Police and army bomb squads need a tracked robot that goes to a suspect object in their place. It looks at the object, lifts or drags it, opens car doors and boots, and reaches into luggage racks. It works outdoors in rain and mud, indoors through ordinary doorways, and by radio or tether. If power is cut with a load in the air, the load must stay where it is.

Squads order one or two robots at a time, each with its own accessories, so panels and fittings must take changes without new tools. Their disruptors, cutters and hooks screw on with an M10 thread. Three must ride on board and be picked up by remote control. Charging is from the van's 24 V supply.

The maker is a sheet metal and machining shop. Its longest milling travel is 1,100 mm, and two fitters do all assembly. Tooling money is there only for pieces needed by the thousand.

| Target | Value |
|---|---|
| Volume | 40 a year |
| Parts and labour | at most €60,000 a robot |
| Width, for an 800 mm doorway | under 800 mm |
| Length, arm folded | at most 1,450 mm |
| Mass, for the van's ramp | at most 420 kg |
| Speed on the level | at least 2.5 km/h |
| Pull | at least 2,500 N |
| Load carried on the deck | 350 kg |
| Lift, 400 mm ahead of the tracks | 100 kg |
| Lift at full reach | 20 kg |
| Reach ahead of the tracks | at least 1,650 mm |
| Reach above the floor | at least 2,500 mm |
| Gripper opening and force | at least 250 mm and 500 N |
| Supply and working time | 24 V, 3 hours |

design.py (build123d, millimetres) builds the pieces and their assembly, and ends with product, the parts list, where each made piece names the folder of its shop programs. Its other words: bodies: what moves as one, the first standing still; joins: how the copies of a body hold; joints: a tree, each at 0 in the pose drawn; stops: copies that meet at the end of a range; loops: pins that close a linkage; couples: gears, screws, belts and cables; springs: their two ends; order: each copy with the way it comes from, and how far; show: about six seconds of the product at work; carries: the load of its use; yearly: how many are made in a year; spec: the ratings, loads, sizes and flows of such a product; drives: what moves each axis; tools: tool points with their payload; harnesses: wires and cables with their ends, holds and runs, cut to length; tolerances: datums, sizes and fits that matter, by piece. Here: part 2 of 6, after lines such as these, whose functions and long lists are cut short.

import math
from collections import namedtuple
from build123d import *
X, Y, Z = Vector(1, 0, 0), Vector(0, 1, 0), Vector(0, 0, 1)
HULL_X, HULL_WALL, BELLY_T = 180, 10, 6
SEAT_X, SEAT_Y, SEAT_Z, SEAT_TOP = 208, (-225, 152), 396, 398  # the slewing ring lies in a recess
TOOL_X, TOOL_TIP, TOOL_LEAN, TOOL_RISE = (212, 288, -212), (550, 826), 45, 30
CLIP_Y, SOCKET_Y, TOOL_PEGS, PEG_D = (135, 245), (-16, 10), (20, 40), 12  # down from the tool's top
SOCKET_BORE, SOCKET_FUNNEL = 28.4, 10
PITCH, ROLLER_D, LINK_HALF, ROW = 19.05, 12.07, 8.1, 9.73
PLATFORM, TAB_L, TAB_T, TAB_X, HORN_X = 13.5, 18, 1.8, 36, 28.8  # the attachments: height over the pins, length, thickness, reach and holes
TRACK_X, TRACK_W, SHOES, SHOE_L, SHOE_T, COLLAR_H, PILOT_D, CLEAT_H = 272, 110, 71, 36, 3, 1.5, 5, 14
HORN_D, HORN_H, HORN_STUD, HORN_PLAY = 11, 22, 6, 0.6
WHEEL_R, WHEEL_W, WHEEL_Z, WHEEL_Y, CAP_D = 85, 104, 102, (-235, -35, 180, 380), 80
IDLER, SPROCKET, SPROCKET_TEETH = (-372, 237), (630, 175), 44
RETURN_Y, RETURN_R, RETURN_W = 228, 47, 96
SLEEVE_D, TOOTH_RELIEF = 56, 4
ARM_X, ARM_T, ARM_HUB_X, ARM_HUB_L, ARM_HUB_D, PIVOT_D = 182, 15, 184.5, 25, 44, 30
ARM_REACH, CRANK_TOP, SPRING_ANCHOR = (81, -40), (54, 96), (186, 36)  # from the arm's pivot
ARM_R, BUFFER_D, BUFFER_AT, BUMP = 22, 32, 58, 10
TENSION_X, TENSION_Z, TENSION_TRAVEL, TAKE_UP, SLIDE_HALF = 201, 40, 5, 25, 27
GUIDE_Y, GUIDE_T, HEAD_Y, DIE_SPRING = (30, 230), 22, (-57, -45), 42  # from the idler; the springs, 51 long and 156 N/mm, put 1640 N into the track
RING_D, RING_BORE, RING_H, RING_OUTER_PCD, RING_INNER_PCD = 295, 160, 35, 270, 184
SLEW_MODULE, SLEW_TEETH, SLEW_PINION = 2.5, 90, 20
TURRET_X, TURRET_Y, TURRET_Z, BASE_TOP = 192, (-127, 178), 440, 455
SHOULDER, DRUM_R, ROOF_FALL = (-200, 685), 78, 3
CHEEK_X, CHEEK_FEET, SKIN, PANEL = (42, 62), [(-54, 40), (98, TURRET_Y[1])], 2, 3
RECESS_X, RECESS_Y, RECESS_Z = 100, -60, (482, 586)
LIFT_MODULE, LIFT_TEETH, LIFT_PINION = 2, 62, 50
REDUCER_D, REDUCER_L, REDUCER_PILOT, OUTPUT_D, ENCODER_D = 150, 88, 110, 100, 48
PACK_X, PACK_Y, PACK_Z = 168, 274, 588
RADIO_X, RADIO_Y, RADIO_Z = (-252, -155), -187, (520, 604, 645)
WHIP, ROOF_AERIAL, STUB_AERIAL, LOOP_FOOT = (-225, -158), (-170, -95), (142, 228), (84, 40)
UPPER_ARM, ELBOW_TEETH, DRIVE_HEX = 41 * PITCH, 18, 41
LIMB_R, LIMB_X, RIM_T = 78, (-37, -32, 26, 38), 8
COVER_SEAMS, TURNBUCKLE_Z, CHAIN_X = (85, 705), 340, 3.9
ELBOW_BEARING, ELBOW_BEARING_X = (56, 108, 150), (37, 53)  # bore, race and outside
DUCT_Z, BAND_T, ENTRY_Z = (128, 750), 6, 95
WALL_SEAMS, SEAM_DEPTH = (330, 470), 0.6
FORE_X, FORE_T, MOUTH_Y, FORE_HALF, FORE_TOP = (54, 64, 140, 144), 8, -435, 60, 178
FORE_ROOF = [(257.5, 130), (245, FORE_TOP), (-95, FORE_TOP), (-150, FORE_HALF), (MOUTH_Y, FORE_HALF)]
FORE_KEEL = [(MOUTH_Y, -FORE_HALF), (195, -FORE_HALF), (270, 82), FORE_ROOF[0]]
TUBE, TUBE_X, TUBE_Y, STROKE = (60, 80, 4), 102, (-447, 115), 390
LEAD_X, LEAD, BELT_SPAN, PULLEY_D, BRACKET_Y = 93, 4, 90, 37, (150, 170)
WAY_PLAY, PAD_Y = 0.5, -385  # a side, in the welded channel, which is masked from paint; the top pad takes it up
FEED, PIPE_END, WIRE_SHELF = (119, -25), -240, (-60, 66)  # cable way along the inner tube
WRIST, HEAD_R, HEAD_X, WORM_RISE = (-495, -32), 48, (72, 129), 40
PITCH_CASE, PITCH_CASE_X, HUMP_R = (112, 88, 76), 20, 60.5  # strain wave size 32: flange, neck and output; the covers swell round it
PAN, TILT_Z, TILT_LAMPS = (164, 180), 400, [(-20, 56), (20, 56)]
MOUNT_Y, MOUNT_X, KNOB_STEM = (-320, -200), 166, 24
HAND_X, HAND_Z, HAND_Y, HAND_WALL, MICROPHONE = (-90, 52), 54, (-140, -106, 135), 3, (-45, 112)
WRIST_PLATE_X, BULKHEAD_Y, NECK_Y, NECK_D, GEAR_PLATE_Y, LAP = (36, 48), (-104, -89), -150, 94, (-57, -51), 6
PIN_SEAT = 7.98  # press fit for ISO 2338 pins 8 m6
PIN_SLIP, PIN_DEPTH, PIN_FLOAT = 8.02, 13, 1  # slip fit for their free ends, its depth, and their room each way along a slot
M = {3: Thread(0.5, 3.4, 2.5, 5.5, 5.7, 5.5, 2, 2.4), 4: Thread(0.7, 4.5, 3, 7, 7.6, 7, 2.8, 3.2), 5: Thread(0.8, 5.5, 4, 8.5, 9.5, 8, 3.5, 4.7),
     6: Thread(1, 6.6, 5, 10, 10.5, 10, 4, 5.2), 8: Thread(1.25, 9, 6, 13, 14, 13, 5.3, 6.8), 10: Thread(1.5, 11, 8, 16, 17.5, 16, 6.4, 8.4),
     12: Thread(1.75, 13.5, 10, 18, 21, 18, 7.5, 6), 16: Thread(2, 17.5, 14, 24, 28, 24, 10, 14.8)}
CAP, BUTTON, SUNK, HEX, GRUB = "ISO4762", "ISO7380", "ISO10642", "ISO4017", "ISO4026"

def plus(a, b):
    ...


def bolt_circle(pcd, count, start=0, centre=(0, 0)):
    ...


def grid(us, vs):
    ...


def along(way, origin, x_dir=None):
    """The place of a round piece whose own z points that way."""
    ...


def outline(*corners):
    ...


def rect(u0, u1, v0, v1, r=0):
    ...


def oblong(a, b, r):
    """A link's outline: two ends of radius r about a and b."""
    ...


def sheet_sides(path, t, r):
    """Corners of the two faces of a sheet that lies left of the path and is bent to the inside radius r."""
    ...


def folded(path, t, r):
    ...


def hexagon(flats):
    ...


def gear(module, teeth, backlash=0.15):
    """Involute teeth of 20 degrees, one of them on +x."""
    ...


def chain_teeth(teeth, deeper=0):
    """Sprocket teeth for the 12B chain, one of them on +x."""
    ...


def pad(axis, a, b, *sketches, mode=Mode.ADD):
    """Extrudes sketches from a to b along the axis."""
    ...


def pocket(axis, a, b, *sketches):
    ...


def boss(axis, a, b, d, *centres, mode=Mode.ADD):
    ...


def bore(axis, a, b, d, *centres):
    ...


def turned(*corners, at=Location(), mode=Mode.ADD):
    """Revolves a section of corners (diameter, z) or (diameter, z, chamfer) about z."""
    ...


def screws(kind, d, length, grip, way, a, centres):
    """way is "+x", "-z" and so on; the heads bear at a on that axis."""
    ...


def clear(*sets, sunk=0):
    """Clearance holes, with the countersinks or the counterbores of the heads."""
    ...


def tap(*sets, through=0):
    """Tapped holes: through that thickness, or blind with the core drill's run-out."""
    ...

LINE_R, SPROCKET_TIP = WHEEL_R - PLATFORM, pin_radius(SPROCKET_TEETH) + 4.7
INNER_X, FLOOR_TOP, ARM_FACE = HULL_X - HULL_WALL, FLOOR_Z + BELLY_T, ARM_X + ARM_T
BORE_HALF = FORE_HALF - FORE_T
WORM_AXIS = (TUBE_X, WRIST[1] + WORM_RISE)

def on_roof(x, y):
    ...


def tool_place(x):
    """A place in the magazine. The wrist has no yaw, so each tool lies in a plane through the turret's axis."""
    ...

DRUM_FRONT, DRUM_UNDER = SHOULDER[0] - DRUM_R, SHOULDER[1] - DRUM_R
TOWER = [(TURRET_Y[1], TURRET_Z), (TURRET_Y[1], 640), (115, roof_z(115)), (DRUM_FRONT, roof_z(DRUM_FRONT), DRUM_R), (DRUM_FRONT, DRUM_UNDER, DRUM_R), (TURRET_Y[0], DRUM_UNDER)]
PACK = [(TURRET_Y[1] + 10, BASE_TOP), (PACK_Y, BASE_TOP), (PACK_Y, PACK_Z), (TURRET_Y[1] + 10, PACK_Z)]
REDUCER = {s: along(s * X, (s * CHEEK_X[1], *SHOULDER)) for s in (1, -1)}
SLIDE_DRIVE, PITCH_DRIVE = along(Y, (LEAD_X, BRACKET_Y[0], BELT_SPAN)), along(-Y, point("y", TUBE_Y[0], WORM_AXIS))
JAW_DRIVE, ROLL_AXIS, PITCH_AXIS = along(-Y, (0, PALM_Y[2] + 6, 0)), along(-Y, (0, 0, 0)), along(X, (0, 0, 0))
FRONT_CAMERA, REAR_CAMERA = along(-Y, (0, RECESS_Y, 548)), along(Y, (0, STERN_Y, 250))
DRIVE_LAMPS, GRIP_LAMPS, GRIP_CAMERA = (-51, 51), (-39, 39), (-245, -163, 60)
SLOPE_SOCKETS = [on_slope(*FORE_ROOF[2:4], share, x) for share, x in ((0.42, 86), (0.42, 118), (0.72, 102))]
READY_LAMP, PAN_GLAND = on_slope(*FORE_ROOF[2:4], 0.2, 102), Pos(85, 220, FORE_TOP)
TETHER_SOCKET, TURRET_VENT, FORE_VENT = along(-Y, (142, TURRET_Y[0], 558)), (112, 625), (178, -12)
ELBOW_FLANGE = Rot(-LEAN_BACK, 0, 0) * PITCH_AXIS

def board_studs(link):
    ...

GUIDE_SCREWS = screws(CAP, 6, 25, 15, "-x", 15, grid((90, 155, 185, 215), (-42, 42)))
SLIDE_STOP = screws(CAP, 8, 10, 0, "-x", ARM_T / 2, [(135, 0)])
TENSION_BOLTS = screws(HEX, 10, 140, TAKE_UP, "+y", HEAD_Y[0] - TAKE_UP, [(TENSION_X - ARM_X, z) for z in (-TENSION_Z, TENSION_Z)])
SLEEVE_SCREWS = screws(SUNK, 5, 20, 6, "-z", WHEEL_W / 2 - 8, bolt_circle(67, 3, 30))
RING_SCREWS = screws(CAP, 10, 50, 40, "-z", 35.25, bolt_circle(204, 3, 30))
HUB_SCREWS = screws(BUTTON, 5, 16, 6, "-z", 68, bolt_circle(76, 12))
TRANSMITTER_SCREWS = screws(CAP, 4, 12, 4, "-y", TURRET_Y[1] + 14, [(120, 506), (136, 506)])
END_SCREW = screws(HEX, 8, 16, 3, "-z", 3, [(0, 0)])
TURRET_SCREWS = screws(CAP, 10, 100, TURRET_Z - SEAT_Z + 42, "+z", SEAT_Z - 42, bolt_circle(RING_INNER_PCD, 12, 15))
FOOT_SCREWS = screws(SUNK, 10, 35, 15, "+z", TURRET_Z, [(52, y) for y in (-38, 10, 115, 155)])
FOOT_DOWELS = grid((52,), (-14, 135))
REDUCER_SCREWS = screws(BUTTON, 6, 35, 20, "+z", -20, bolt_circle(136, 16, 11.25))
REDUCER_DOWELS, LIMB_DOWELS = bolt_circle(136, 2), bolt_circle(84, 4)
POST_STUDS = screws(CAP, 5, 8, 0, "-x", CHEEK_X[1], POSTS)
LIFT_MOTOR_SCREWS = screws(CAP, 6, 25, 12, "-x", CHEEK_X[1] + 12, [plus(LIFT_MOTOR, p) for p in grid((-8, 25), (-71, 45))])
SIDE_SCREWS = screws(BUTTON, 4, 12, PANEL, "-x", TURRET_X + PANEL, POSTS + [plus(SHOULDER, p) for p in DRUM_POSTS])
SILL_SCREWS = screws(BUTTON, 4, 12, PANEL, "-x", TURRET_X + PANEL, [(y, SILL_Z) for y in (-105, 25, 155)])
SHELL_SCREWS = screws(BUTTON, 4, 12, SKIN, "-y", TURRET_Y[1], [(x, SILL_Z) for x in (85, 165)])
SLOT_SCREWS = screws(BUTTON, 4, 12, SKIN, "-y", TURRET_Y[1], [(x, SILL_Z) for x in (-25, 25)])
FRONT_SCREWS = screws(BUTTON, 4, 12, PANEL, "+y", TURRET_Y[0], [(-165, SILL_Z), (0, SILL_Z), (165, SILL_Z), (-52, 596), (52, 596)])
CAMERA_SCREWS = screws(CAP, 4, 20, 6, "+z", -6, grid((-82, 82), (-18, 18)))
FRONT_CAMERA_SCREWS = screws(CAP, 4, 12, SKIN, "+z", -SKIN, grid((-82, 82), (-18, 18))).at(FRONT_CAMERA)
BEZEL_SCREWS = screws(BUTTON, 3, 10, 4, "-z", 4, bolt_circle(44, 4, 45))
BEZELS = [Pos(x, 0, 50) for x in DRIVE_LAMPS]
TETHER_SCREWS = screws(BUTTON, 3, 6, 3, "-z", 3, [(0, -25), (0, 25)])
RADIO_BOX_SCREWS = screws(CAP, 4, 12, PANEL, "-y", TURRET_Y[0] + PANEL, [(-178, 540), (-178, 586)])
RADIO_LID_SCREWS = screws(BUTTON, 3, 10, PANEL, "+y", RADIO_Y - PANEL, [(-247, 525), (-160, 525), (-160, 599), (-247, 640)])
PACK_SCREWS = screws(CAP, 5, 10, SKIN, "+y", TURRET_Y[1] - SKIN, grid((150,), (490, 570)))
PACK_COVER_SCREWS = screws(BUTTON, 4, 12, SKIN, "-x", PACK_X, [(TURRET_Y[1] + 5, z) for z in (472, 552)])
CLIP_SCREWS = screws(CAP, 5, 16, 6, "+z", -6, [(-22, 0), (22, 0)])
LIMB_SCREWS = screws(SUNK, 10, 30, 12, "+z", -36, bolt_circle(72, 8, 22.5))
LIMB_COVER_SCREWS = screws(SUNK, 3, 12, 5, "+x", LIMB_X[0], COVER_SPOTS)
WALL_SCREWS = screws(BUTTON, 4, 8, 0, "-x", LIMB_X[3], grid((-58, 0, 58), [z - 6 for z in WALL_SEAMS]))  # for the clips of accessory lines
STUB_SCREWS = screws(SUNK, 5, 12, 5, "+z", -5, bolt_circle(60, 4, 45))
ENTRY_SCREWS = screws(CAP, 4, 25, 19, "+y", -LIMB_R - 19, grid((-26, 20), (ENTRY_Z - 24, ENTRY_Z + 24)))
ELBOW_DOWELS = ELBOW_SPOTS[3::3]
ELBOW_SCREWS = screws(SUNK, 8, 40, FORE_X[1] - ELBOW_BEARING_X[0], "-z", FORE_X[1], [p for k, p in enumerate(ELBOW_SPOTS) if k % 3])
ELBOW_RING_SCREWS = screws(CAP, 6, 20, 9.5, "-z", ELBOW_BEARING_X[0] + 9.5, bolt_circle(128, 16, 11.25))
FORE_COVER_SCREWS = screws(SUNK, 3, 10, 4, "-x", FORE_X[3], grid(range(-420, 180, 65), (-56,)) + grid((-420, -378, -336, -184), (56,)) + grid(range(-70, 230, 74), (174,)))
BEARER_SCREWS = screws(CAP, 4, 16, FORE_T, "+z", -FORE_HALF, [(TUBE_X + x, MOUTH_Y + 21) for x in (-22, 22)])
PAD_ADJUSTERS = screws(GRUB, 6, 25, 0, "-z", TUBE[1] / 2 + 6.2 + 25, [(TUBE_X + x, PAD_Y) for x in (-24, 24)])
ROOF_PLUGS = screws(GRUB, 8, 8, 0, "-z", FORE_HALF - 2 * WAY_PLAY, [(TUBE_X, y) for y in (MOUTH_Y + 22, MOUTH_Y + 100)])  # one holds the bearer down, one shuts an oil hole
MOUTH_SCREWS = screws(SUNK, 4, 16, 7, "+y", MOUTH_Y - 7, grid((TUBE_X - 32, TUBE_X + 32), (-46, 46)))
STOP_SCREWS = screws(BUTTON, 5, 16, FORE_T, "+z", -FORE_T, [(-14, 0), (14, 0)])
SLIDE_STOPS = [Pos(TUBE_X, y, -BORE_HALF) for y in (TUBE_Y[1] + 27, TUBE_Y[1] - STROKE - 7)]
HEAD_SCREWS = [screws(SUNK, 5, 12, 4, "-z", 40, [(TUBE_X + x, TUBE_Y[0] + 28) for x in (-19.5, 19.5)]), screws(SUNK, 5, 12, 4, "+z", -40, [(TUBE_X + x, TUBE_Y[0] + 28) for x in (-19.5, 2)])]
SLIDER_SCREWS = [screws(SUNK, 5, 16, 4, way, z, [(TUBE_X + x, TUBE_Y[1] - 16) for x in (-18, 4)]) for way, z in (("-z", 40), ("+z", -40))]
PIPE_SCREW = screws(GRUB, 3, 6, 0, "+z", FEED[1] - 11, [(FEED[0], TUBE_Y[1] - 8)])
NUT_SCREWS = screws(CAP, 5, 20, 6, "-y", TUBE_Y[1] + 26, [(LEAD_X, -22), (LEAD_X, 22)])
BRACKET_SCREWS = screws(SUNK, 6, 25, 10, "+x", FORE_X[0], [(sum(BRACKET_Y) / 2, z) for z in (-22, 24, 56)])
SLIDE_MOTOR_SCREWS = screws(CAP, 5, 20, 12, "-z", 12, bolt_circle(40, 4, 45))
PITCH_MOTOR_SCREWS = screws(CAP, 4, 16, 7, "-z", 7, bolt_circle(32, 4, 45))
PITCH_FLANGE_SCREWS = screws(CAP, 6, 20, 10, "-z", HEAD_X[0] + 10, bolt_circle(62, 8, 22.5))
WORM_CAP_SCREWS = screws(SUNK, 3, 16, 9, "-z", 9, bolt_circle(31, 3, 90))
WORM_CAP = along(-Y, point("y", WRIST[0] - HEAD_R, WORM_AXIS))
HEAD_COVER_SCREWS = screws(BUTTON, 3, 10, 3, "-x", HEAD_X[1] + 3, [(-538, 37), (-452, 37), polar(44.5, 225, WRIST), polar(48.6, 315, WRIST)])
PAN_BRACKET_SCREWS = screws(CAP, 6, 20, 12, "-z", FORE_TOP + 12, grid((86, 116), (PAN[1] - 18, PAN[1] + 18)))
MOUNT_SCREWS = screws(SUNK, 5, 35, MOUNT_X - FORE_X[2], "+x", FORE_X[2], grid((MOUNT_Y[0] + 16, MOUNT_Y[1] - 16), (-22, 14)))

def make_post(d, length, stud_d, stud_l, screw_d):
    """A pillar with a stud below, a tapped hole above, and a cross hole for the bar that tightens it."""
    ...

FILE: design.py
def make_rack_bed():  # the left one; the right one is turned over
    with BuildPart() as bed:
        pad("z", -6, 0, outline((164, 95, 8), (296, 95, 8), (338, 240, 8), (338, 280, 8), (186, 280, 8), (164, 150, 8)))
        pocket("z", -6, 0, *(tool_place(x) * rect(-11, 11, 160, 220, 8) for x in TOOL_X[:2]))
        clear(*(CLIP_SCREWS.at(tool_place(x) * Pos(0, y)) for x, y in grid(TOOL_X[:2], CLIP_Y)))
    return bed.part


def make_tool_socket():
    (front, rear), bore_d, funnel = SOCKET_Y, SOCKET_BORE, SOCKET_FUNNEL
    with BuildPart() as socket:
        pad("y", front, rear, outline((-32, 0), (32, 0), (32, 40, 3), (16, 56, 3), (-16, 56, 3), (-32, 40, 3)))
        turned((0, front), (bore_d + 2 * funnel * math.tan(math.radians(30)), front), (bore_d, front + funnel), (bore_d, rear), (0, rear), at=along(Y, (0, 0, TOOL_RISE)), mode=Mode.SUBTRACT)
        bore("z", TOOL_RISE, 56, 8)  # for a ball plunger
        tap(CLIP_SCREWS)
    return socket.part


def make_tool_carrier():
    """The shank that the jaws take by its two pegs. One holds the lifting hook; the tools that screw into the others' lower ends are left off"""
    collar = CLIP_Y[0] + SOCKET_Y[0]
    with BuildPart() as carrier:
        turned((0, 0), (28, 0, 3), (28, collar - 14), (46, collar - 14, 1), (46, collar, 1), (28, collar), (28, 255), (16, 280), (0, 280))
        bore("y", -14, 14, PEG_D - 0.02, *((0, z) for z in TOOL_PEGS))
        for z in CLIP_Y:  # the ball plungers clock it by these dimples
            turned((0, 0), (4, 0), (4, 2.5), (0, 3.7), at=along(Y, (0, -14, z)), mode=Mode.SUBTRACT)
        tap(screws(CAP, 10, 16, 0, "-z", 280, [(0, 0)]))
    return carrier.part


def make_lifting_hook():  # slim enough to follow its carrier through the sockets, whichever way it is turned
    with BuildPart() as hook:
        turned((0, -16), (10, -16, 1), (10, -3), (7.7, -3), (7.7, 1), (0, 1))
        pad("y", -6, 6, outline((-8, 0), (8, 0), (11.5, 8), (11.5, 50, 11), (-11.5, 50, 11), (-11.5, 26, 3), (-5, 26, 3), (-5, 42, 4.9), (5, 42, 4.9), (5, 12, 3), (-8, 12)))
    return hook.part


# ---------------------------------------------------------------- running gear
def shoe_holes():
    return (-HORN_X, 0), (HORN_X, 0)


def make_track_shoe():
    with BuildPart() as shoe:
        pad("z", 0, SHOE_T, rect(-TRACK_W / 2, TRACK_W / 2, -SHOE_L / 2, SHOE_L / 2))
        boss("z", SHOE_T, SHOE_T + COLLAR_H, 6 + SHOE_T, *shoe_holes())  # drawn collars lengthen the threads
        bore("z", 0, SHOE_T + COLLAR_H, 6, *shoe_holes())
        bore("z", 0, SHOE_T, PILOT_D)  # the die's pilot hole
    return shoe.part


def make_guide_horn():
    """Screws a shoe to its attachment, and guides the track between the wheels' flanges."""
    with BuildPart() as horn:
        turned((0, -HORN_STUD), (6, -HORN_STUD), (6, 0), (HORN_D, 0), (HORN_D, 6), (8, 6), (8, 11), (4.2, HORN_H), (0, HORN_H))
        pad("z", 6, 11, hexagon(8))
    return horn.part


def make_track_cleat():
    half = TRACK_W / 2 - 1
    with BuildPart() as cleat:
        with BuildSketch(Plane.YZ):
            with BuildLine():
                Polyline((-10, CLEAT_H - 1), (-17, 0), (17, 0), (10, CLEAT_H - 1))
                ThreePointArc((10, CLEAT_H - 1), (0, CLEAT_H), (-10, CLEAT_H - 1))
            make_face()
        extrude(amount=half, both=True)
        pad("y", -SHOE_L, SHOE_L, outline((-half, 0), (half, 0), (half - 6, CLEAT_H + 1), (6 - half, CLEAT_H + 1)), mode=Mode.INTERSECT)
        bore("z", 0, COLLAR_H, 6 + SHOE_T, *shoe_holes())
    return cleat.part


def spool(r, width):
    """Outside of a wheel: two flanges for the shoes, whose inner faces guide the horns, and a ridge for the chain."""
    guide, floor = HORN_X + HORN_D / 2 + HORN_PLAY, 2 * (r - HORN_H - 6)
    half = [(2 * r, width / 2, 2), (2 * r, guide + 5), (2 * r - 10, guide), (floor, guide), (floor, 20), (2 * (r - PLATFORM - LINK_HALF) - 0.4, 20)]
    return half + [(c[0], -c[1], *c[2:]) for c in half[::-1]]


def make_road_wheel():
    face = WHEEL_W / 2
    with BuildPart() as wheel:
        turned(*spool(WHEEL_R, WHEEL_W), (SLEEVE_D, -face, 1), (SLEEVE_D, face - 14, 1), (CAP_D, face - 14), (CAP_D, face))
        tap(SLEEVE_SCREWS)
    return wheel.part


def make_wheel_sleeve():  # seats two bearings 6204 in metal, and is screwed into the wheel
    top, seat = WHEEL_W / 2 - 8, 46.98
    with BuildPart() as sleeve:
        turned((SLEEVE_D - 0.1, -top, 0.5), (SLEEVE_D - 0.1, top - 6), (CAP_D - 0.5, top - 6), (CAP_D - 0.5, top), (seat, top, 1), (seat, 24), (41, 24), (41, -26), (seat, -26), (seat, -top, 1))
        clear(SLEEVE_SCREWS)
    return sleeve.part


def make_wheel_axle():
    seat, end = TRACK_X - 40 - ARM_X, TRACK_X + 38 - ARM_X
    with BuildPart() as axle:
        turned((0, 0), (19.9, 0, 1), (19.9, ARM_T), (27, ARM_T), (27, seat, 0.5), (20.01, seat), (20.01, end, 0.5), (0, end))
        tap(END_SCREW.at(Pos(0, 0, end)))
    return axle.part


def make_end_washer(d=28):
    with BuildPart() as washer:
        turned((M[8].clear, 0), (d, 0), (d, 3), (M[8].clear, 3))
    return washer.part


def make_pivot_washer():
    return make_end_washer(PIVOT_D + 8)


def make_swing_arm(crank=False):
    half = ARM_T / 2
    with BuildPart() as arm:
        pad("x", -half, half, oblong((0, 0), ARM_REACH, ARM_R))
        if crank:
            pad("x", -half, half, oblong((0, 0), CRANK_TOP, 14))
            bore("x", -half, half, 8, CRANK_TOP)
        boss("x", -half, half, ARM_HUB_D + 14)
        bore("x", -half, half, ARM_HUB_D + 0.25)
        bore("x", -half, half, 20.25, ARM_REACH)
    return arm.part


def make_bell_crank():
    return make_swing_arm(crank=True)


def make_swing_hub():
    with BuildPart() as hub:
        turned((PIVOT_D + 4, 0), (ARM_HUB_D, 0, 0.5), (ARM_HUB_D, ARM_HUB_L, 0.5), (PIVOT_D + 4, ARM_HUB_L))
    return hub.part


def hull_stud():
    """The M16 end of a pin that is nutted through the hull's side."""
    return (0, -25.5), (16, -25.5, 1.5), (16, -9), (13, -9), (13, -5), (16, -5), (16, 0)


def make_pivot_pin():
    collar, end = ARM_HUB_X - HULL_X - 0.1, ARM_HUB_X + ARM_HUB_L - HULL_X + 0.2
    with BuildPart() as pin:
        turned(*hull_stud(), (42, 0), (42, collar), (PIVOT_D - 0.05, collar), (PIVOT_D - 0.05, end, 0.5), (0, end))
        tap(END_SCREW.at(Pos(0, 0, end)))
    return pin.part


def make_spring_post(rise=0):
    with BuildPart() as post:
        turned((0, -10), (8, -10, 1), (8, -2.5), (6.2, -2.5), (6.2, 0), (12, 0), (12, rise + 9), (8, rise + 9), (8, rise + 15), (12, rise + 15), (12, rise + 20, 1), (0, rise + 20))
        bore("x", -6, 6, 3.2, (0, rise + 4.5))  # for the bar that tightens it
    return post.part


def make_anchor_post():
    return make_spring_post(ARM_FACE - HULL_X)


def make_return_roller():
    face = RETURN_W / 2
    with BuildPart() as roller:
        turned(*spool(RETURN_R, RETURN_W), (20, -face, 0.5), (20, face - 14), (30, face - 14), (30, face - 7), (40, face - 7), (40, face))
    return roller.part


def make_roller_axle():
    seat, end = TRACK_X - RETURN_W / 2 - HULL_X - 0.2, TRACK_X + RETURN_W / 2 - 13.8 - HULL_X
    with BuildPart() as axle:
        turned(*hull_stud(), (28, 0), (28, seat, 0.5), (19.85, seat), (19.85, end, 0.5), (0, end))
        tap(END_SCREW.at(Pos(0, 0, end)))
    return axle.part


def make_idler_slide():
    with BuildPart() as slide:
        pad("x", -ARM_T / 2, ARM_T / 2, rect(-45, 215, -SLIDE_HALF, SLIDE_HALF))
        bore("x", -ARM_T / 2, ARM_T / 2, 20.25)
        tap(SLIDE_STOP, through=ARM_T)
    return slide.part


def make_slide_head():
    with BuildPart() as head:
        pad("y", *HEAD_Y, rect(0, 32, -TENSION_Z - 14, TENSION_Z + 14, 6))
        tap(TENSION_BOLTS, through=12)
    return head.part


def make_slide_guide():
    """The tension bolts' tips bottom in its two holes when the idler recoils, however far the track has been taken up."""
    front = GUIDE_Y[0]
    floor = TENSION_BOLTS.heads[0].Y + TENSION_BOLTS.length + TENSION_TRAVEL
    with BuildPart() as guide:
        pad("x", 0, GUIDE_T, rect(*GUIDE_Y, -54, 54))
        pad("x", GUIDE_T, 34, rect(front, front + 48, -54, 54))
        pocket("x", 0, ARM_FACE - HULL_X + 0.3, rect(*GUIDE_Y, -SLIDE_HALF - 0.2, SLIDE_HALF + 0.2))
        stop = SLIDE_STOP.heads[0].Y
        pocket("x", 0, GUIDE_T, oblong((stop - TAKE_UP, 0), (stop + TENSION_TRAVEL + 1, 0), 7))
        bore("y", front, floor, M[10].clear, *((TENSION_X - HULL_X, z) for z in (-TENSION_Z, TENSION_Z)))
        clear(GUIDE_SCREWS, sunk=GUIDE_T - GUIDE_SCREWS.grip)
    return guide.part


def make_slide_liner():
    with BuildPart() as liner:
        pad("x", 0, ARM_X - HULL_X, rect(*GUIDE_Y, -SLIDE_HALF + 1, SLIDE_HALF - 1, 2))
    return liner.part


def make_sprocket_ring(tapped=False):
    """Its teeth are bevelled at 30 degrees on both sides, and lead the chain in."""
    depth, relief, tip = TOOTH_RELIEF, TOOTH_RELIEF * math.tan(math.radians(30)), SPROCKET_TIP
    with BuildPart() as ring:
        pad("z", 0, 10, chain_teeth(SPROCKET_TEETH, deeper=0.15))
        turned((170.3, 0), (2 * (tip - depth), 0), (2 * tip, relief), (2 * tip, 10 - relief), (2 * (tip - depth), 10), (170.3, 10), mode=Mode.INTERSECT)
        bore("z", 0, 10, 10 if tapped else M[10].clear, *((p.X, p.Y) for p in RING_SCREWS.heads))
    return ring.part


def make_tapped_sprocket_ring():
    return make_sprocket_ring(tapped=True)


def make_sprocket_hub():
    with BuildPart() as hub:
        turned((35, -40, 1), (70, -40, 1), (70, -14), (170, -14, 1), (170, -4.75), (236, -4.75), (236, 4.75), (170, 4.75), (170, 14, 1), (90, 14), (90, 62, 1), (56, 62), (56, 16), (35, 16))
        pocket("z", -40, 16, rect(0, 20.8, -5, 5))  # DIN 6885 keyway 10 x 8
        clear(RING_SCREWS)
        tap(HUB_SCREWS)
    return hub.part


def make_sprocket_cover():
    with BuildPart() as cover:
        turned((172, 14.75), (230, 14.75), (230, 36), (258, 36), (258, 41, 1), (236, 41), (236, 51, 3), (172, 51), (172, 68, 6), (0, 68), (0, 62), (156, 62), (156, 43), (172, 43))
        clear(RING_SCREWS, sunk=16)
        clear(HUB_SCREWS)
    return cover.part


def make_hub_washer():
    with BuildPart() as washer:
        turned((M[10].clear, 0), (50, 0), (50, 6), (M[10].clear, 6))
    return washer.part


# ---------------------------------------------------------------- turret
def make_slew_gear():  # centred by a spigot in the slewing ring
    with BuildPart() as wheel:
        pad("z", 0, 20, gear(SLEW_MODULE, SLEW_TEETH))
        turned((0, 20), (206, 20), (206, 42), (RING_BORE - 0.04, 42), (RING_BORE - 0.04, 47, 1), (0, 47))
        bore("z", 0, 47, RING_BORE - 10)
        clear(TURRET_SCREWS.at(Pos(0, 0, 42 - SEAT_Z)))
    return wheel.part


def make_keyed_gear(module, teeth, width):
    with BuildPart() as wheel:
        pad("z", 0, width, gear(module, teeth))
        bore("z", 0, width, 20)
        pocket("z", 0, width, rect(0, 12.8, -3, 3))  # DIN 6885 keyway 6 x 6
    return wheel.part


def make_slew_pinion():
    return make_keyed_gear(SLEW_MODULE, SLEW_PINION, 22)


def make_lift_gear():
    return make_keyed_gear(LIFT_MODULE, LIFT_TEETH, 14)


def make_lift_pinion():  # runs between the linings of a slip clutch
    with BuildPart() as pinion:
        pad("z", 0, 16, gear(LIFT_MODULE, LIFT_PINION))
        bore("z", 0, 16, 30)
    return pinion.part


def make_ring_spacer():
    with BuildPart() as spacer:
        turned((RING_BORE, SEAT_Z + RING_H), (212, SEAT_Z + RING_H), (212, SEAT_Z + RING_H + 2), (268, SEAT_Z + RING_H + 2), (268, TURRET_Z), (RING_BORE, TURRET_Z))
        clear(TURRET_SCREWS)
    return spacer.part


def make_turret_base():
    with BuildPart() as base:
        pad("z", TURRET_Z, BASE_TOP, rect(-TURRET_X, TURRET_X, TURRET_Y[0] + PANEL, TURRET_Y[1] - SKIN))
        bore("z", TURRET_Z, BASE_TOP, 20)
        bore("z", TURRET_Z, BASE_TOP, PIN_SEAT, *((s * x, y) for x, y in FOOT_DOWELS for s in (1, -1)))
        clear(FOOT_SCREWS, FOOT_SCREWS.side(-1))
        tap(TURRET_SCREWS, through=BASE_TOP - TURRET_Z)
        tap(SILL_SCREWS, SILL_SCREWS.side(-1), SHELL_SCREWS, SHELL_SCREWS.side(-1), SLOT_SCREWS, FRONT_SCREWS, board_studs("turret"))
    return base.part


def make_cheek(s):
    span, front, lintel = [s * x for x in CHEEK_X], TURRET_Y[0] + PANEL, RECESS_Z[1] + 4
    (toe, arch), (heel, _) = CHEEK_FEET
    with BuildPart() as cheek:
        recess = [(front, DRUM_UNDER), (front, lintel), (-15, lintel, 12), (-15, 505, 12), (toe, 505), (toe, BASE_TOP)]
        cable_way = [(arch, BASE_TOP), (arch, 530, 15), (heel, 530, 15), (heel, BASE_TOP)]
        pad("x", *span, outline((TURRET_Y[1], BASE_TOP), *sheet_sides(TOWER, SKIN, 3)[0][1:-1], *recess, *cable_way))
        bore("x", *span, REDUCER_PILOT + 0.02, SHOULDER)
        for y, z in (plus(SHOULDER, p) for p in REDUCER_DOWELS):  # the seat centres the reducer, and its dowels take the torque in radial slots
            pocket("x", s * (CHEEK_X[1] - PIN_DEPTH), span[1], oblong((y - PIN_FLOAT, z), (y + PIN_FLOAT, z), PIN_SLIP / 2))
        for x, y in FOOT_DOWELS:
            turned((0, 0), (PIN_SLIP, 0), (PIN_SLIP, 14), (0, 16.4), at=Pos(s * x, y, BASE_TOP), mode=Mode.SUBTRACT)
        pocket("x", *span, rect(10, 140, 550, 578, 12))
        clear(REDUCER_SCREWS.at(REDUCER[s]))
        tap(FOOT_SCREWS.side(s), POST_STUDS.side(s), FRONT_SCREWS)
        tap(LIFT_MOTOR_SCREWS.side(s), through=20)
    return cheek.part


def make_left_cheek():
    return make_cheek(1)


def make_right_cheek():
    return make_cheek(-1)


def make_cover_post(length=TURRET_X - CHEEK_X[1]):
    return make_post(10, length, 5, 8, 4)


def make_drum_post():
    return make_cover_post(TURRET_X - CHEEK_X[1] - REDUCER_L)


def make_shell(s):
    with BuildPart() as shell:
        pad("x", s * CHEEK_X[1], s * TURRET_X, folded(TOWER, SKIN, 3))
        clear(SHELL_SCREWS.side(s), PACK_SCREWS.side(s))
        with Locations(on_roof(*(LOOP_FOOT if s > 0 else ROOF_AERIAL))):
            Hole(8.25, 2 * SKIN)
        if s > 0:
            bore("y", TURRET_Y[1] - SKIN, TURRET_Y[1], 26, (95, 520))
    return shell.part


def make_left_shell():
    return make_shell(1)


def make_right_shell():
    return make_shell(-1)


def make_turret_side():
    with BuildPart() as side:
        pad("x", TURRET_X, TURRET_X + PANEL, outline(*sheet_sides(TOWER, SKIN, 3)[0], (TURRET_Y[0], TURRET_Z)))
        bore("x", TURRET_X, TURRET_X + PANEL, 12, TURRET_VENT)
        clear(SIDE_SCREWS, SILL_SCREWS)
    return side.part


def make_turret_front():
    span = TURRET_Y[0], TURRET_Y[0] + PANEL
    with BuildPart() as front:
        pad("y", *span, rect(-TURRET_X, TURRET_X, TURRET_Z, DRUM_UNDER))
        pocket("y", *span, rect(-RECESS_X, RECESS_X, *RECESS_Z, 3))
        bore("y", *span, 18, (-176, 563), (TETHER_SOCKET.position.X, TETHER_SOCKET.position.Z))
        clear(FRONT_SCREWS, RADIO_BOX_SCREWS)
        tap(TETHER_SCREWS.at(TETHER_SOCKET), through=PANEL)
    return front.part


def recess_path():
    front, back, low, high = TURRET_Y[0] + PANEL, RECESS_Y + SKIN, RECESS_Z[0] - SKIN, RECESS_Z[1] + SKIN
    return [(front, low), (back, low), (back, high), (front, high)]


def make_camera_recess():
    with BuildPart() as recess:
        pad("x", -RECESS_X, RECESS_X, folded(recess_path(), SKIN, 3))
        with Locations(*(FRONT_CAMERA * Pos(x, 0) for x in (0, *DRIVE_LAMPS))):
            Hole(9, SKIN)
        clear(FRONT_CAMERA_SCREWS)
    return recess.part


def make_recess_end():
    with BuildPart() as end:
        pad("x", 0, SKIN, outline(*sheet_sides(recess_path(), SKIN, 3)[0]))
    return end.part


def make_slot_floor():
    top = RECESS_Z[1] + 2 * SKIN
    with BuildPart() as floor:
        pad("x", 0.3 - CHEEK_X[0], CHEEK_X[0] - 0.3, folded([(TURRET_Y[1], TURRET_Z), (TURRET_Y[1], top), (TURRET_Y[0] + 8, top)], SKIN, 3))
        clear(SLOT_SCREWS)
    return floor.part


def make_camera_housing():
    with BuildPart() as housing:
        pad("z", 0, 50, rect(-94, 94, -30, 30, 10))
        for x, d in ((0, 24), *((x, 35) for x in DRIVE_LAMPS)):
            bore("z", 14, 50, d + 0.25, (x, 0))
            bore("z", 0, 14, 18, (x, 0))
        tap(CAMERA_SCREWS, *(BEZEL_SCREWS.at(place) for place in BEZELS))
    return housing.part


def make_lamp_bezel():
    with BuildPart() as bezel:
        turned((35.4, 0), (52, 0), (52, 4, 0.5), (31, 4, 0.5), (31, 2.1), (35.4, 2.1))
        clear(BEZEL_SCREWS)
    return bezel.part


def radio_outline(inset, r):
    (x0, x1), (z0, z1, z2), step = RADIO_X, RADIO_Z, -TURRET_X - PANEL - 4 - inset
    return outline((x0 + inset, z0 + inset, r), (x1 - inset, z0 + inset, r), (x1 - inset, z1 - inset, r), (step, z1 - inset, 10), (step, z2 - inset, r), (x0 + inset, z2 - inset, r))


def make_radio_box():
    with BuildPart() as box:
        pad("y", RADIO_Y, TURRET_Y[0], radio_outline(0, 3))
        pocket("y", RADIO_Y, TURRET_Y[0] - 10, radio_outline(5, 12))
        bore("y", TURRET_Y[0] - 10, TURRET_Y[0], 18, (-176, 563))
        bore("z", RADIO_Z[2] - 12, RADIO_Z[2], 10.5, WHIP)
        tap(RADIO_LID_SCREWS)
        tap(RADIO_BOX_SCREWS, through=10)
    return box.part


def make_radio_lid():
    with BuildPart() as lid:
        pad("y", RADIO_Y - PANEL, RADIO_Y, radio_outline(0, 3))
        clear(RADIO_LID_SCREWS)
    return lid.part


def make_pack_plate():
    with BuildPart() as plate:
        pad("y", TURRET_Y[1], PACK[0][0], rect(SKIN - PACK_X, PACK_X - SKIN, BASE_TOP, PACK_Z))
        pocket("y", TURRET_Y[1], PACK[0][0], rect(-130, 110, 478, 565, 12))
        tap(PACK_SCREWS, PACK_SCREWS.side(-1), TRANSMITTER_SCREWS, through=10)
        tap(PACK_COVER_SCREWS, PACK_COVER_SCREWS.side(-1))
    return plate.part


def make_pack_cover():
    with BuildPart() as cover:
        pad("x", SKIN - PACK_X, PACK_X - SKIN, folded(PACK, SKIN, 3))
        bore("z", PACK_Z - SKIN, PACK_Z, 19, STUB_AERIAL)
    return cover.part


def make_pack_end():
    with BuildPart() as end:
        pad("x", PACK_X - SKIN, PACK_X, outline((TURRET_Y[1], BASE_TOP), *sheet_sides(PACK, SKIN, 3)[0][1:-1], (TURRET_Y[1], PACK_Z)))
        clear(PACK_COVER_SCREWS)
    return end.part


# ---------------------------------------------------------------- upper arm, upright on the shoulder axis
def limb_outline():
    return oblong((0, 0), (0, UPPER_ARM), LIMB_R)


def seam(face, at):
    return outline((face, at - SEAM_DEPTH), (face - SEAM_DEPTH, at), (face, at + SEAM_DEPTH))


def make_arm_wall():
    with BuildPart() as wall:
        pad("x", *LIMB_X[2:], limb_outline())
        bore("x", *LIMB_X[2:], 28)
        bore("x", *LIMB_X[2:], PIN_SEAT, *LIMB_DOWELS)
        bore("x", *LIMB_X[2:], ELBOW_BEARING[1] + 2, (0, UPPER_ARM))
        bore("x", ELBOW_BEARING_X[0], LIMB_X[3], ELBOW_BEARING[2] + 0.04, (0, UPPER_ARM))
        clear(LIMB_SCREWS.at(along(X, (CHEEK_X[1], 0, 0))))
        tap(ELBOW_RING_SCREWS.at(along(X, (0, 0, UPPER_ARM))), through=ELBOW_BEARING_X[0] - LIMB_X[2])
        tap(WALL_SCREWS, through=LIMB_X[3] - LIMB_X[2])
        pocket("y", -LIMB_R, LIMB_R, *(seam(LIMB_X[3], z) for z in WALL_SEAMS))
    return wall.part


def make_arm_rim(top):
    path = [(-LIMB_R, UPPER_ARM / 2), (-LIMB_R, -LIMB_R, LIMB_R), (LIMB_R, -LIMB_R, LIMB_R), (LIMB_R, UPPER_ARM / 2)]
    with BuildPart() as rim:
        pad("x", *LIMB_X[1:3], folded([(-c[0], UPPER_ARM - c[1], *c[2:]) for c in path] if top else path, RIM_T, 0))
        tap(LIMB_COVER_SCREWS)
        if not top:
            bore("y", -LIMB_R, RIM_T - LIMB_R, 11, (-23, ENTRY_Z))
            tap(ENTRY_SCREWS, through=RIM_T)
    return rim.part


def make_shoulder_rim():
    return make_arm_rim(False)


def make_elbow_rim():
    return make_arm_rim(True)


def make_shoulder_plate():  # stays between the cheeks when the cover is off
    with BuildPart() as plate:
        pad("x", *LIMB_X[:2], limb_outline() & rect(-LIMB_R - 1, LIMB_R + 1, -LIMB_R - 1, COVER_SEAMS[0] - 0.3))
        bore("x", *LIMB_X[:2], 55)
        clear(LIMB_COVER_SCREWS)
    return plate.part


def make_arm_cover():
    """It carries nothing, and comes off for the chain's turnbuckle and the wires."""
    with BuildPart() as cover:
        pad("x", *LIMB_X[:2], rect(-LIMB_R, LIMB_R, *COVER_SEAMS))
        clear(LIMB_COVER_SCREWS)
    return cover.part


def make_elbow_plate():
    with BuildPart() as plate:
        pad("x", *LIMB_X[:2], limb_outline() - rect(-LIMB_R - 1, LIMB_R + 1, -LIMB_R - 1, COVER_SEAMS[1] + 0.3))
        clear(LIMB_COVER_SCREWS, STUB_SCREWS.at(along(X, (LIMB_X[1], 0, UPPER_ARM))))
    return plate.part


def make_arm_duct():
    """A box section along the arm's front edge, for the lines of accessories."""
    with BuildPart() as duct:
        pad("z", *DUCT_Z, rect(-15, 15, -7.5, 7.5, 2))
        pocket("z", *DUCT_Z, rect(-13, 13, -5.5, 5.5))
    return duct.part

def make_elbow_band():
    """Carries the duct's ridge on round the elbow."""
    r = LIMB_R + BAND_T
    with BuildPart() as band:
        pad("x", -15, 15, folded([(r, DUCT_Z[1]), (r, UPPER_ARM + r, r), (-r, UPPER_ARM + r, r), (-r, DUCT_Z[1])], BAND_T, 0))
    return band.part


def make_duct_cleat():
    with BuildPart() as cleat:
        pad("y", -5, 0, rect(-10, 10, -14, 14, 3))
    return cleat.part


def make_cable_entry():
    face = -LIMB_R - 26
    with BuildPart() as entry:
        pad("y", face, -LIMB_R, rect(-32, 26, ENTRY_Z - 31, ENTRY_Z + 31, 4))
        pocket("y", face + 4, -LIMB_R, rect(-29, 14, ENTRY_Z - 16, ENTRY_Z + 16, 6))
        bore("x", 14, 26, 16, (-LIMB_R - 13, ENTRY_Z))
        clear(ENTRY_SCREWS, sunk=7)
    return entry.part


def drive_hexagon():
    return outline(*((*corner, 4) for corner in bolt_circle((DRIVE_HEX - 0.08) / math.cos(math.pi / 6), 6)))


def make_elbow_sprocket():
    with BuildPart() as sprocket:
        for row in (-ROW, ROW):
            pad("z", row - 5.27, row + 5.27, chain_teeth(ELBOW_TEETH))
        boss("z", -15, 15, 88)
        boss("z", 15, 22, 57)
        pocket("z", -15, 22, hexagon(DRIVE_HEX))
    return sprocket.part


def make_chain_shaft():  # from the right reducer to the chain
    with BuildPart() as shaft:
        pad("z", -76, 25.5, drive_hexagon())
        boss("z", -38, -11.2, 50)
        turned((0, 25.5), (24.95, 25.5), (24.95, 37, 1), (0, 37))
    return shaft.part


def make_elbow_shaft():  # its flange is screwed and dowelled to the forearm through the bearing's inner ring
    face, pilot = ELBOW_BEARING_X[0], ELBOW_BEARING[0] + 0.01
    with BuildPart() as shaft:
        groove = [(40, -12.85), (37.5, -12.85), (37.5, -11)]  # DIN 471 circlip 40
        turned((28, -16, 0.5), (40, -16, 0.5), *groove, (50, -11), (50, LIMB_X[2]), (102, LIMB_X[2], 0.5), (102, face), (pilot, face), (pilot, FORE_X[0] - 0.5, 0.5), (28, FORE_X[0] - 0.5, 3))
        pocket("z", -11, LIMB_X[2], rect(-30, 30, -30, 30) - drive_hexagon())
        bore("z", LIMB_X[2], face, 9.98, *ELBOW_DOWELS)
        tap(ELBOW_SCREWS, through=face - LIMB_X[2])
    return shaft.part


def make_elbow_stub():  # a liner that stands still in the turning shaft and leads the wires into it
    with BuildPart() as stub:
        turned((22, 0), (72, 0), (72, 8, 0.5), (40, 8), (40, 15), (27, 15), (27, 60, 0.5), (22, 60, 1))
        pocket("z", 0, 13, rect(-8, 8, -37, 0))
        tap(STUB_SCREWS, through=8)
    return stub.part


# ---------------------------------------------------------------- forearm, about the elbow axis
def fore_outline():
    return outline(*sheet_sides(FORE_KEEL[:-1] + FORE_ROOF[1:], FORE_T, 12)[0])


def about_tube(w, h, r=0):
    return rect(TUBE_X - w / 2, TUBE_X + w / 2, -h / 2, h / 2, r)


def make_forearm_wall():
    with BuildPart() as wall:
        pad("x", *FORE_X[:2], fore_outline())
        pocket("x", *FORE_X[:2], oblong((0, -4), (0, 66), 8))  # the wires pass behind the slider here
        with Locations(*(ELBOW_FLANGE * Pos(*p, FORE_X[1]) for p in ELBOW_DOWELS)):
            Hole(10.02 / 2)
        clear(ELBOW_SCREWS.at(ELBOW_FLANGE), BRACKET_SCREWS)
        tap(board_studs("forearm"), through=10)
    return wall.part


def make_forearm_roof():
    with BuildPart() as roof:
        pad("x", *FORE_X[1:3], folded(FORE_ROOF, FORE_T, 12))
        with Locations(*SLOPE_SOCKETS):
            Hole(8, FORE_T + 1)
        with Locations(PAN_GLAND):
            Hole(6, FORE_T + 1)
        with Locations(READY_LAMP):
            Hole(4, FORE_T + 1)
        for set_screws in (PAD_ADJUSTERS, ROOF_PLUGS):
            bore("z", BORE_HALF, FORE_HALF, set_screws.d, *((p.X, p.Y) for p in set_screws.heads))
        tap(FORE_COVER_SCREWS)
        tap(PAN_BRACKET_SCREWS, through=FORE_T)
    return roof.part


def make_forearm_keel():
    with BuildPart() as keel:
        pad("x", *FORE_X[1:3], folded(FORE_KEEL, FORE_T, 12))
        clear(BEARER_SCREWS, *(STOP_SCREWS.at(p) for p in SLIDE_STOPS))
        tap(FORE_COVER_SCREWS)
    return keel.part


def make_forearm_cover():
    with BuildPart() as cover:
        pad("x", *FORE_X[2:], fore_outline())
        bore("x", *FORE_X[2:], 12, FORE_VENT)
        clear(FORE_COVER_SCREWS, MOUNT_SCREWS)
    return cover.part


def make_cover_rib():
    with BuildPart() as rib:
        pad("x", FORE_X[3], FORE_X[3] + 6, folded([(-170, 52), (-30, 52), (110, 140)], 10, 20))
    return rib.part


def make_slider_rail():
    with BuildPart() as rail:
        pad("z", BORE_HALF, BORE_HALF + 8, rect(FORE_X[1], FORE_X[1] + 30, -139, BRACKET_Y[0] - 8))
    return rail.part


def make_wire_shelf():
    y, z = WIRE_SHELF
    with BuildPart() as shelf:
        pad("z", z - 4, z, rect(FORE_X[1], FORE_X[2] - 5, y - 12, y + 12))
    return shelf.part


def make_wire_pipe():  # keeps the wires off the lead screw
    with BuildPart() as pipe:
        boss("y", PIPE_END, TUBE_Y[1], 10, FEED)
        bore("y", PIPE_END, TUBE_Y[1], 8, FEED)
    return pipe.part


def make_slide_stop():
    with BuildPart() as stop:
        pad("z", 0, 10, rect(-24, 24, -7, 7, 2))
        tap(STOP_SCREWS, through=10)
    return stop.part


def make_tube_bearer():
    with BuildPart() as bearer:
        pad("y", MOUTH_Y, MOUTH_Y + 30, rect(FORE_X[1] + 0.3, FORE_X[2] - 0.3, -BORE_HALF, BORE_HALF - 2 * WAY_PLAY, 7))
        pocket("y", MOUTH_Y, MOUTH_Y + 30, about_tube(TUBE[0] + 0.4, TUBE[1] + 0.4, 4))
        tap(MOUTH_SCREWS)
        tap(BEARER_SCREWS, through=12)
    return bearer.part


def make_tube_pad():  # two set screws in the roof bring it down on the tube
    low = TUBE[1] / 2 + 0.2
    with BuildPart() as top_pad:
        pad("z", low, low + 10, rect(TUBE_X - 32, TUBE_X + 32, PAD_Y - 15, PAD_Y + 15, 3))
        bore("z", low + 6, low + 10, 6.1, *((p.X, p.Y) for p in PAD_ADJUSTERS.heads))
    return top_pad.part


def make_wiper():
    with BuildPart() as wiper:
        pad("y", MOUTH_Y - 3, MOUTH_Y, about_tube(84, 2 * FORE_HALF - 4, 4))
        pocket("y", MOUTH_Y - 3, MOUTH_Y, about_tube(TUBE[0] - 0.8, TUBE[1] - 0.8, 3.6))
        clear(MOUTH_SCREWS)
    return wiper.part


def make_mouth_frame():
    with BuildPart() as frame:
        pad("y", MOUTH_Y - 7, MOUTH_Y - 3, about_tube(84, 2 * FORE_HALF - 4, 4))
        pocket("y", MOUTH_Y - 7, MOUTH_Y - 3, about_tube(TUBE[0] + 1.5, TUBE[1] + 1.5, 5))
        clear(MOUTH_SCREWS)
    return frame.part


def make_inner_tube():
    w, h, wall = TUBE
    with BuildPart() as tube:
        pad("y", *TUBE_Y, about_tube(w, h, wall))
        pocket("y", *TUBE_Y, about_tube(w - 2 * wall, h - 2 * wall))
        clear(*HEAD_SCREWS, *SLIDER_SCREWS)
    return tube.part


def tube_spigot():
    return about_tube(TUBE[0] - 2 * TUBE[2] - 0.8, TUBE[1] - 2 * TUBE[2] - 0.4)


def make_slider():
    with BuildPart() as slider:
        pad("y", TUBE_Y[1], TUBE_Y[1] + 20, about_tube(FORE_X[2] - FORE_X[1] - 2 * WAY_PLAY, 2 * (BORE_HALF - WAY_PLAY), 8))
        pad("y", TUBE_Y[1] - 30, TUBE_Y[1], tube_spigot())
        bore("y", TUBE_Y[1] - 30, TUBE_Y[1] + 20, 28.2, (LEAD_X, 0))
        bore("y", TUBE_Y[1] - 30, TUBE_Y[1] + 20, 10.1, FEED)
        bore("y", TUBE_Y[1] + 4, TUBE_Y[1] + 20, 10.5, FEED)
        bore("y", TUBE_Y[1] + 8, TUBE_Y[1] + 20, 12, FEED)
        bore("z", -TUBE[1] / 2, FEED[1], PIPE_SCREW.d, (FEED[0], TUBE_Y[1] - 8))
        tap(NUT_SCREWS, *SLIDER_SCREWS)
    return slider.part


def make_screw_bracket():
    with BuildPart() as bracket:
        pad("y", *BRACKET_Y, outline((FORE_X[1], -32), (110, -32, 6), (110, 55, 6), (117, 65), (117, 118, 6), (FORE_X[1], 118)))
        bore("y", *BRACKET_Y, 24, (LEAD_X, 0))
        bore("y", *BRACKET_Y, 25, (LEAD_X, BELT_SPAN))  # the motor shifts in it to tension the belt
        for a, b in ((BRACKET_Y[0], BRACKET_Y[0] + 8), (BRACKET_Y[1] - 8, BRACKET_Y[1])):  # bearings 7001, back to back
            bore("y", a, b, 27.98, (LEAD_X, 0))
        clear(SLIDE_MOTOR_SCREWS.at(SLIDE_DRIVE), sunk=8)
        tap(BRACKET_SCREWS)
    return bracket.part


def head_outline(inset=0, corner=5):
    r = HEAD_R - inset
    return outline((WRIST[0] + r, 42 - inset, corner * bool(inset)), (WRIST[0] - r, 42 - inset, corner), (WRIST[0] - r, WRIST[1] - r, r), (WRIST[0] + r, WRIST[1] - r, r - 10))


def make_wrist_head():
    with BuildPart() as head:
        pad("x", *HEAD_X, head_outline())
        pad("y", TUBE_Y[0] - 2, TUBE_Y[0] + 45, tube_spigot())
        pocket("x", HEAD_X[0] + 10, HEAD_X[1], head_outline(7, 8))
        bore("x", *HEAD_X, 26, WRIST)
        bore("y", TUBE_Y[0], TUBE_Y[0] + 45, 42.4, WORM_AXIS)
        bore("y", TUBE_Y[0] - 10, TUBE_Y[0], 23, WORM_AXIS)
        bore("y", WRIST[0] - HEAD_R, WRIST[0] - HEAD_R + 7, 22, WORM_AXIS)  # flanged bearing F608
        tap(WORM_CAP_SCREWS.at(WORM_CAP), through=7)
        bore("y", TUBE_Y[0] - 10, TUBE_Y[0] + 45, 9, FEED)
        clear(PITCH_FLANGE_SCREWS.at(along(X, (0, *WRIST))), PITCH_MOTOR_SCREWS.at(PITCH_DRIVE))
        tap(HEAD_COVER_SCREWS, *HEAD_SCREWS)
    return head.part


def make_head_cover():
    with BuildPart() as cover:
        pad("x", HEAD_X[1], HEAD_X[1] + 3, head_outline())
        bore("x", HEAD_X[1], HEAD_X[1] + 3, 56.2, WRIST)
        clear(HEAD_COVER_SCREWS)
    return cover.part


def make_head_cap():
    with BuildPart() as cap:
        turned((50, -3), (56, -3), (56, 0), (64, 0), (64, 9, 2), (0, 9), (0, 6), (50, 6))
    return cap.part


def make_worm_cap():
    """Clamps the flange of the worm's bearing."""
    with BuildPart() as cap:
        turned((25.2, 0), (39, 0), (39, 9, 0.5), (0, 9), (0, 7.5), (19, 7.5), (19, 1.5), (25.2, 1.5))
        clear(WORM_CAP_SCREWS)
    return cap.part


def make_pan_bracket():
    with BuildPart() as bracket:
        pad("z", FORE_TOP, FORE_TOP + 18, rect(74, PAN[0] + 28, PAN[1] - 28, PAN[1] + 28, 6))
        pad("z", FORE_TOP + 18, FORE_TOP + 46, rect(PAN[0] - 28, PAN[0] + 28, PAN[1] - 28, PAN[1] + 28, 6))
        bore("z", FORE_TOP, FORE_TOP + 46, 30.1, PAN)
        bore("x", PAN[0], PAN[0] + 28, 8, (PAN[1], FORE_TOP + 32))
        bore("y", PAN[1], PAN[1] + 28, 8, (PAN[0], FORE_TOP + 32))
        clear(PAN_BRACKET_SCREWS, sunk=6)
    return bracket.part


def make_accessory_mount():
    (y0, y1), span = MOUNT_Y, (MOUNT_X, MOUNT_X + 15)
    with BuildPart() as mount:
        pad("x", *span, outline((y0, -38, 4), (y0 + 30, -38, 4), (y0 + 30, 5, 8), (y1 - 30, 5, 8), (y1 - 30, -38, 4), (y1, -38, 4), (y1, 58, 4), (y0, 58, 4)))
        pocket("x", *span, oblong((y0 + 42, 32), (y1 - 42, 32), 9))
        tap(MOUNT_SCREWS, through=15)
        tap(screws(CAP, 8, 20, 0, "-z", 58, [(sum(span) / 2, y) for y in (y0 + 16, y1 - 16)]))
    return mount.part


# ---------------------------------------------------------------- wrist and gripper, about the pitch axis
def hand_section(inset=0, shrink=0):
    """The wrist's cross-section: square on the forearm's side, faceted on the other."""
    x0, x1, z, facet = HAND_X[0] + inset + shrink, HAND_X[1] - inset, HAND_Z - inset - shrink, 26 - 0.6 * inset
    return outline((x1, -z, max(4 - inset, 1)), (x1, z, max(4 - inset, 1)), (x0 + facet, z, 20 - inset), (x0, z - facet, 20 - inset), (x0, facet - z, 20 - inset), (x0 + facet, -z, 20 - inset))


def nose_section(inset=0):
    r = 51 - inset
    facet = r * (1 - math.tan(math.pi / 8))
    return outline((r, -r, 45 - inset), (r, r, 45 - inset), (facet - r, r, 45 - inset), (-r, r - facet, 45 - inset), (-r, facet - r, 45 - inset), (facet - r, -r, 45 - inset))


def hand_cover_screws(*ys):
    return [screws(BUTTON, 4, 12, HAND_WALL, way, s * HAND_Z, [(sum(WRIST_PLATE_X) / 2, y) for y in ys]) for way, s in (("-z", 1), ("+z", -1))]


def wrist_hump(inset, side, mode):
    """Half of the swelling round the pitch reducer, in front of the seam or behind it."""
    r = HUMP_R - inset
    pad("x", PITCH_CASE_X - HAND_WALL - 1 + inset, HAND_X[1] - inset, oblong((-0.1, 0), (0.1, 0), r) & rect(side * 0.2, side * 70, -70, 70), mode=mode)


def make_wrist_nose():
    """Its mouth closes on the neck's O-ring; the seam and the rim round the reducer are bedded in sealant."""
    mouth = HAND_Y[0] + 8
    with BuildPart() as nose:
        for inset, mode in ((0, Mode.ADD), (HAND_WALL, Mode.SUBTRACT)):
            sections = (-0.2, hand_section(inset)), (HAND_Y[1] - 1 + inset / 3, hand_section(inset)), (HAND_Y[0], nose_section(inset))
            loft([Plane.XZ.offset(-y) * section for y, section in sections], ruled=True, mode=mode)
            wrist_hump(inset, -1, mode)
        pad("y", HAND_Y[0], mouth, nose_section(1))
        turned((0, -mouth), (NECK_D + 3, -mouth), (NECK_D + 0.4, 2 - mouth), (NECK_D + 0.4, -HAND_Y[0]), (0, -HAND_Y[0]), at=ROLL_AXIS, mode=Mode.SUBTRACT)
        bore("x", WRIST_PLATE_X[1], HAND_X[1], PITCH_CASE[1] + 0.6)
        clear(*hand_cover_screws(-78, -35))
    return nose.part


def make_wrist_tail():
    with BuildPart() as tail:
        for inset, mode in ((0, Mode.ADD), (HAND_WALL, Mode.SUBTRACT)):
            loft([Plane.XZ.offset(-y) * hand_section(inset, shrink) for y, shrink in ((0.2, 0), (HAND_Y[2] - 9 - inset / 3, 0), (HAND_Y[2] - inset, 7 - inset / 2))], ruled=True, mode=mode)
            wrist_hump(inset, 1, mode)
        free_side = rect(HAND_X[0], PITCH_CASE_X - 5, -HAND_Z, HAND_Z)
        for a, b, inset in ((-LAP, 0.2, HAND_WALL + 0.3), (0.2, LAP, HAND_WALL - 1)):  # a lip that laps into the nose, and its root
            pad("y", a, b, (hand_section(inset) - hand_section(HAND_WALL + 2.3)) & free_side)
        bore("x", WRIST_PLATE_X[1], HAND_X[1], PITCH_CASE[1] + 0.6)
        bore("z", HAND_Z - HAND_WALL, HAND_Z, 8.2, MICROPHONE)
        clear(*hand_cover_screws(35, 108))
    return tail.part
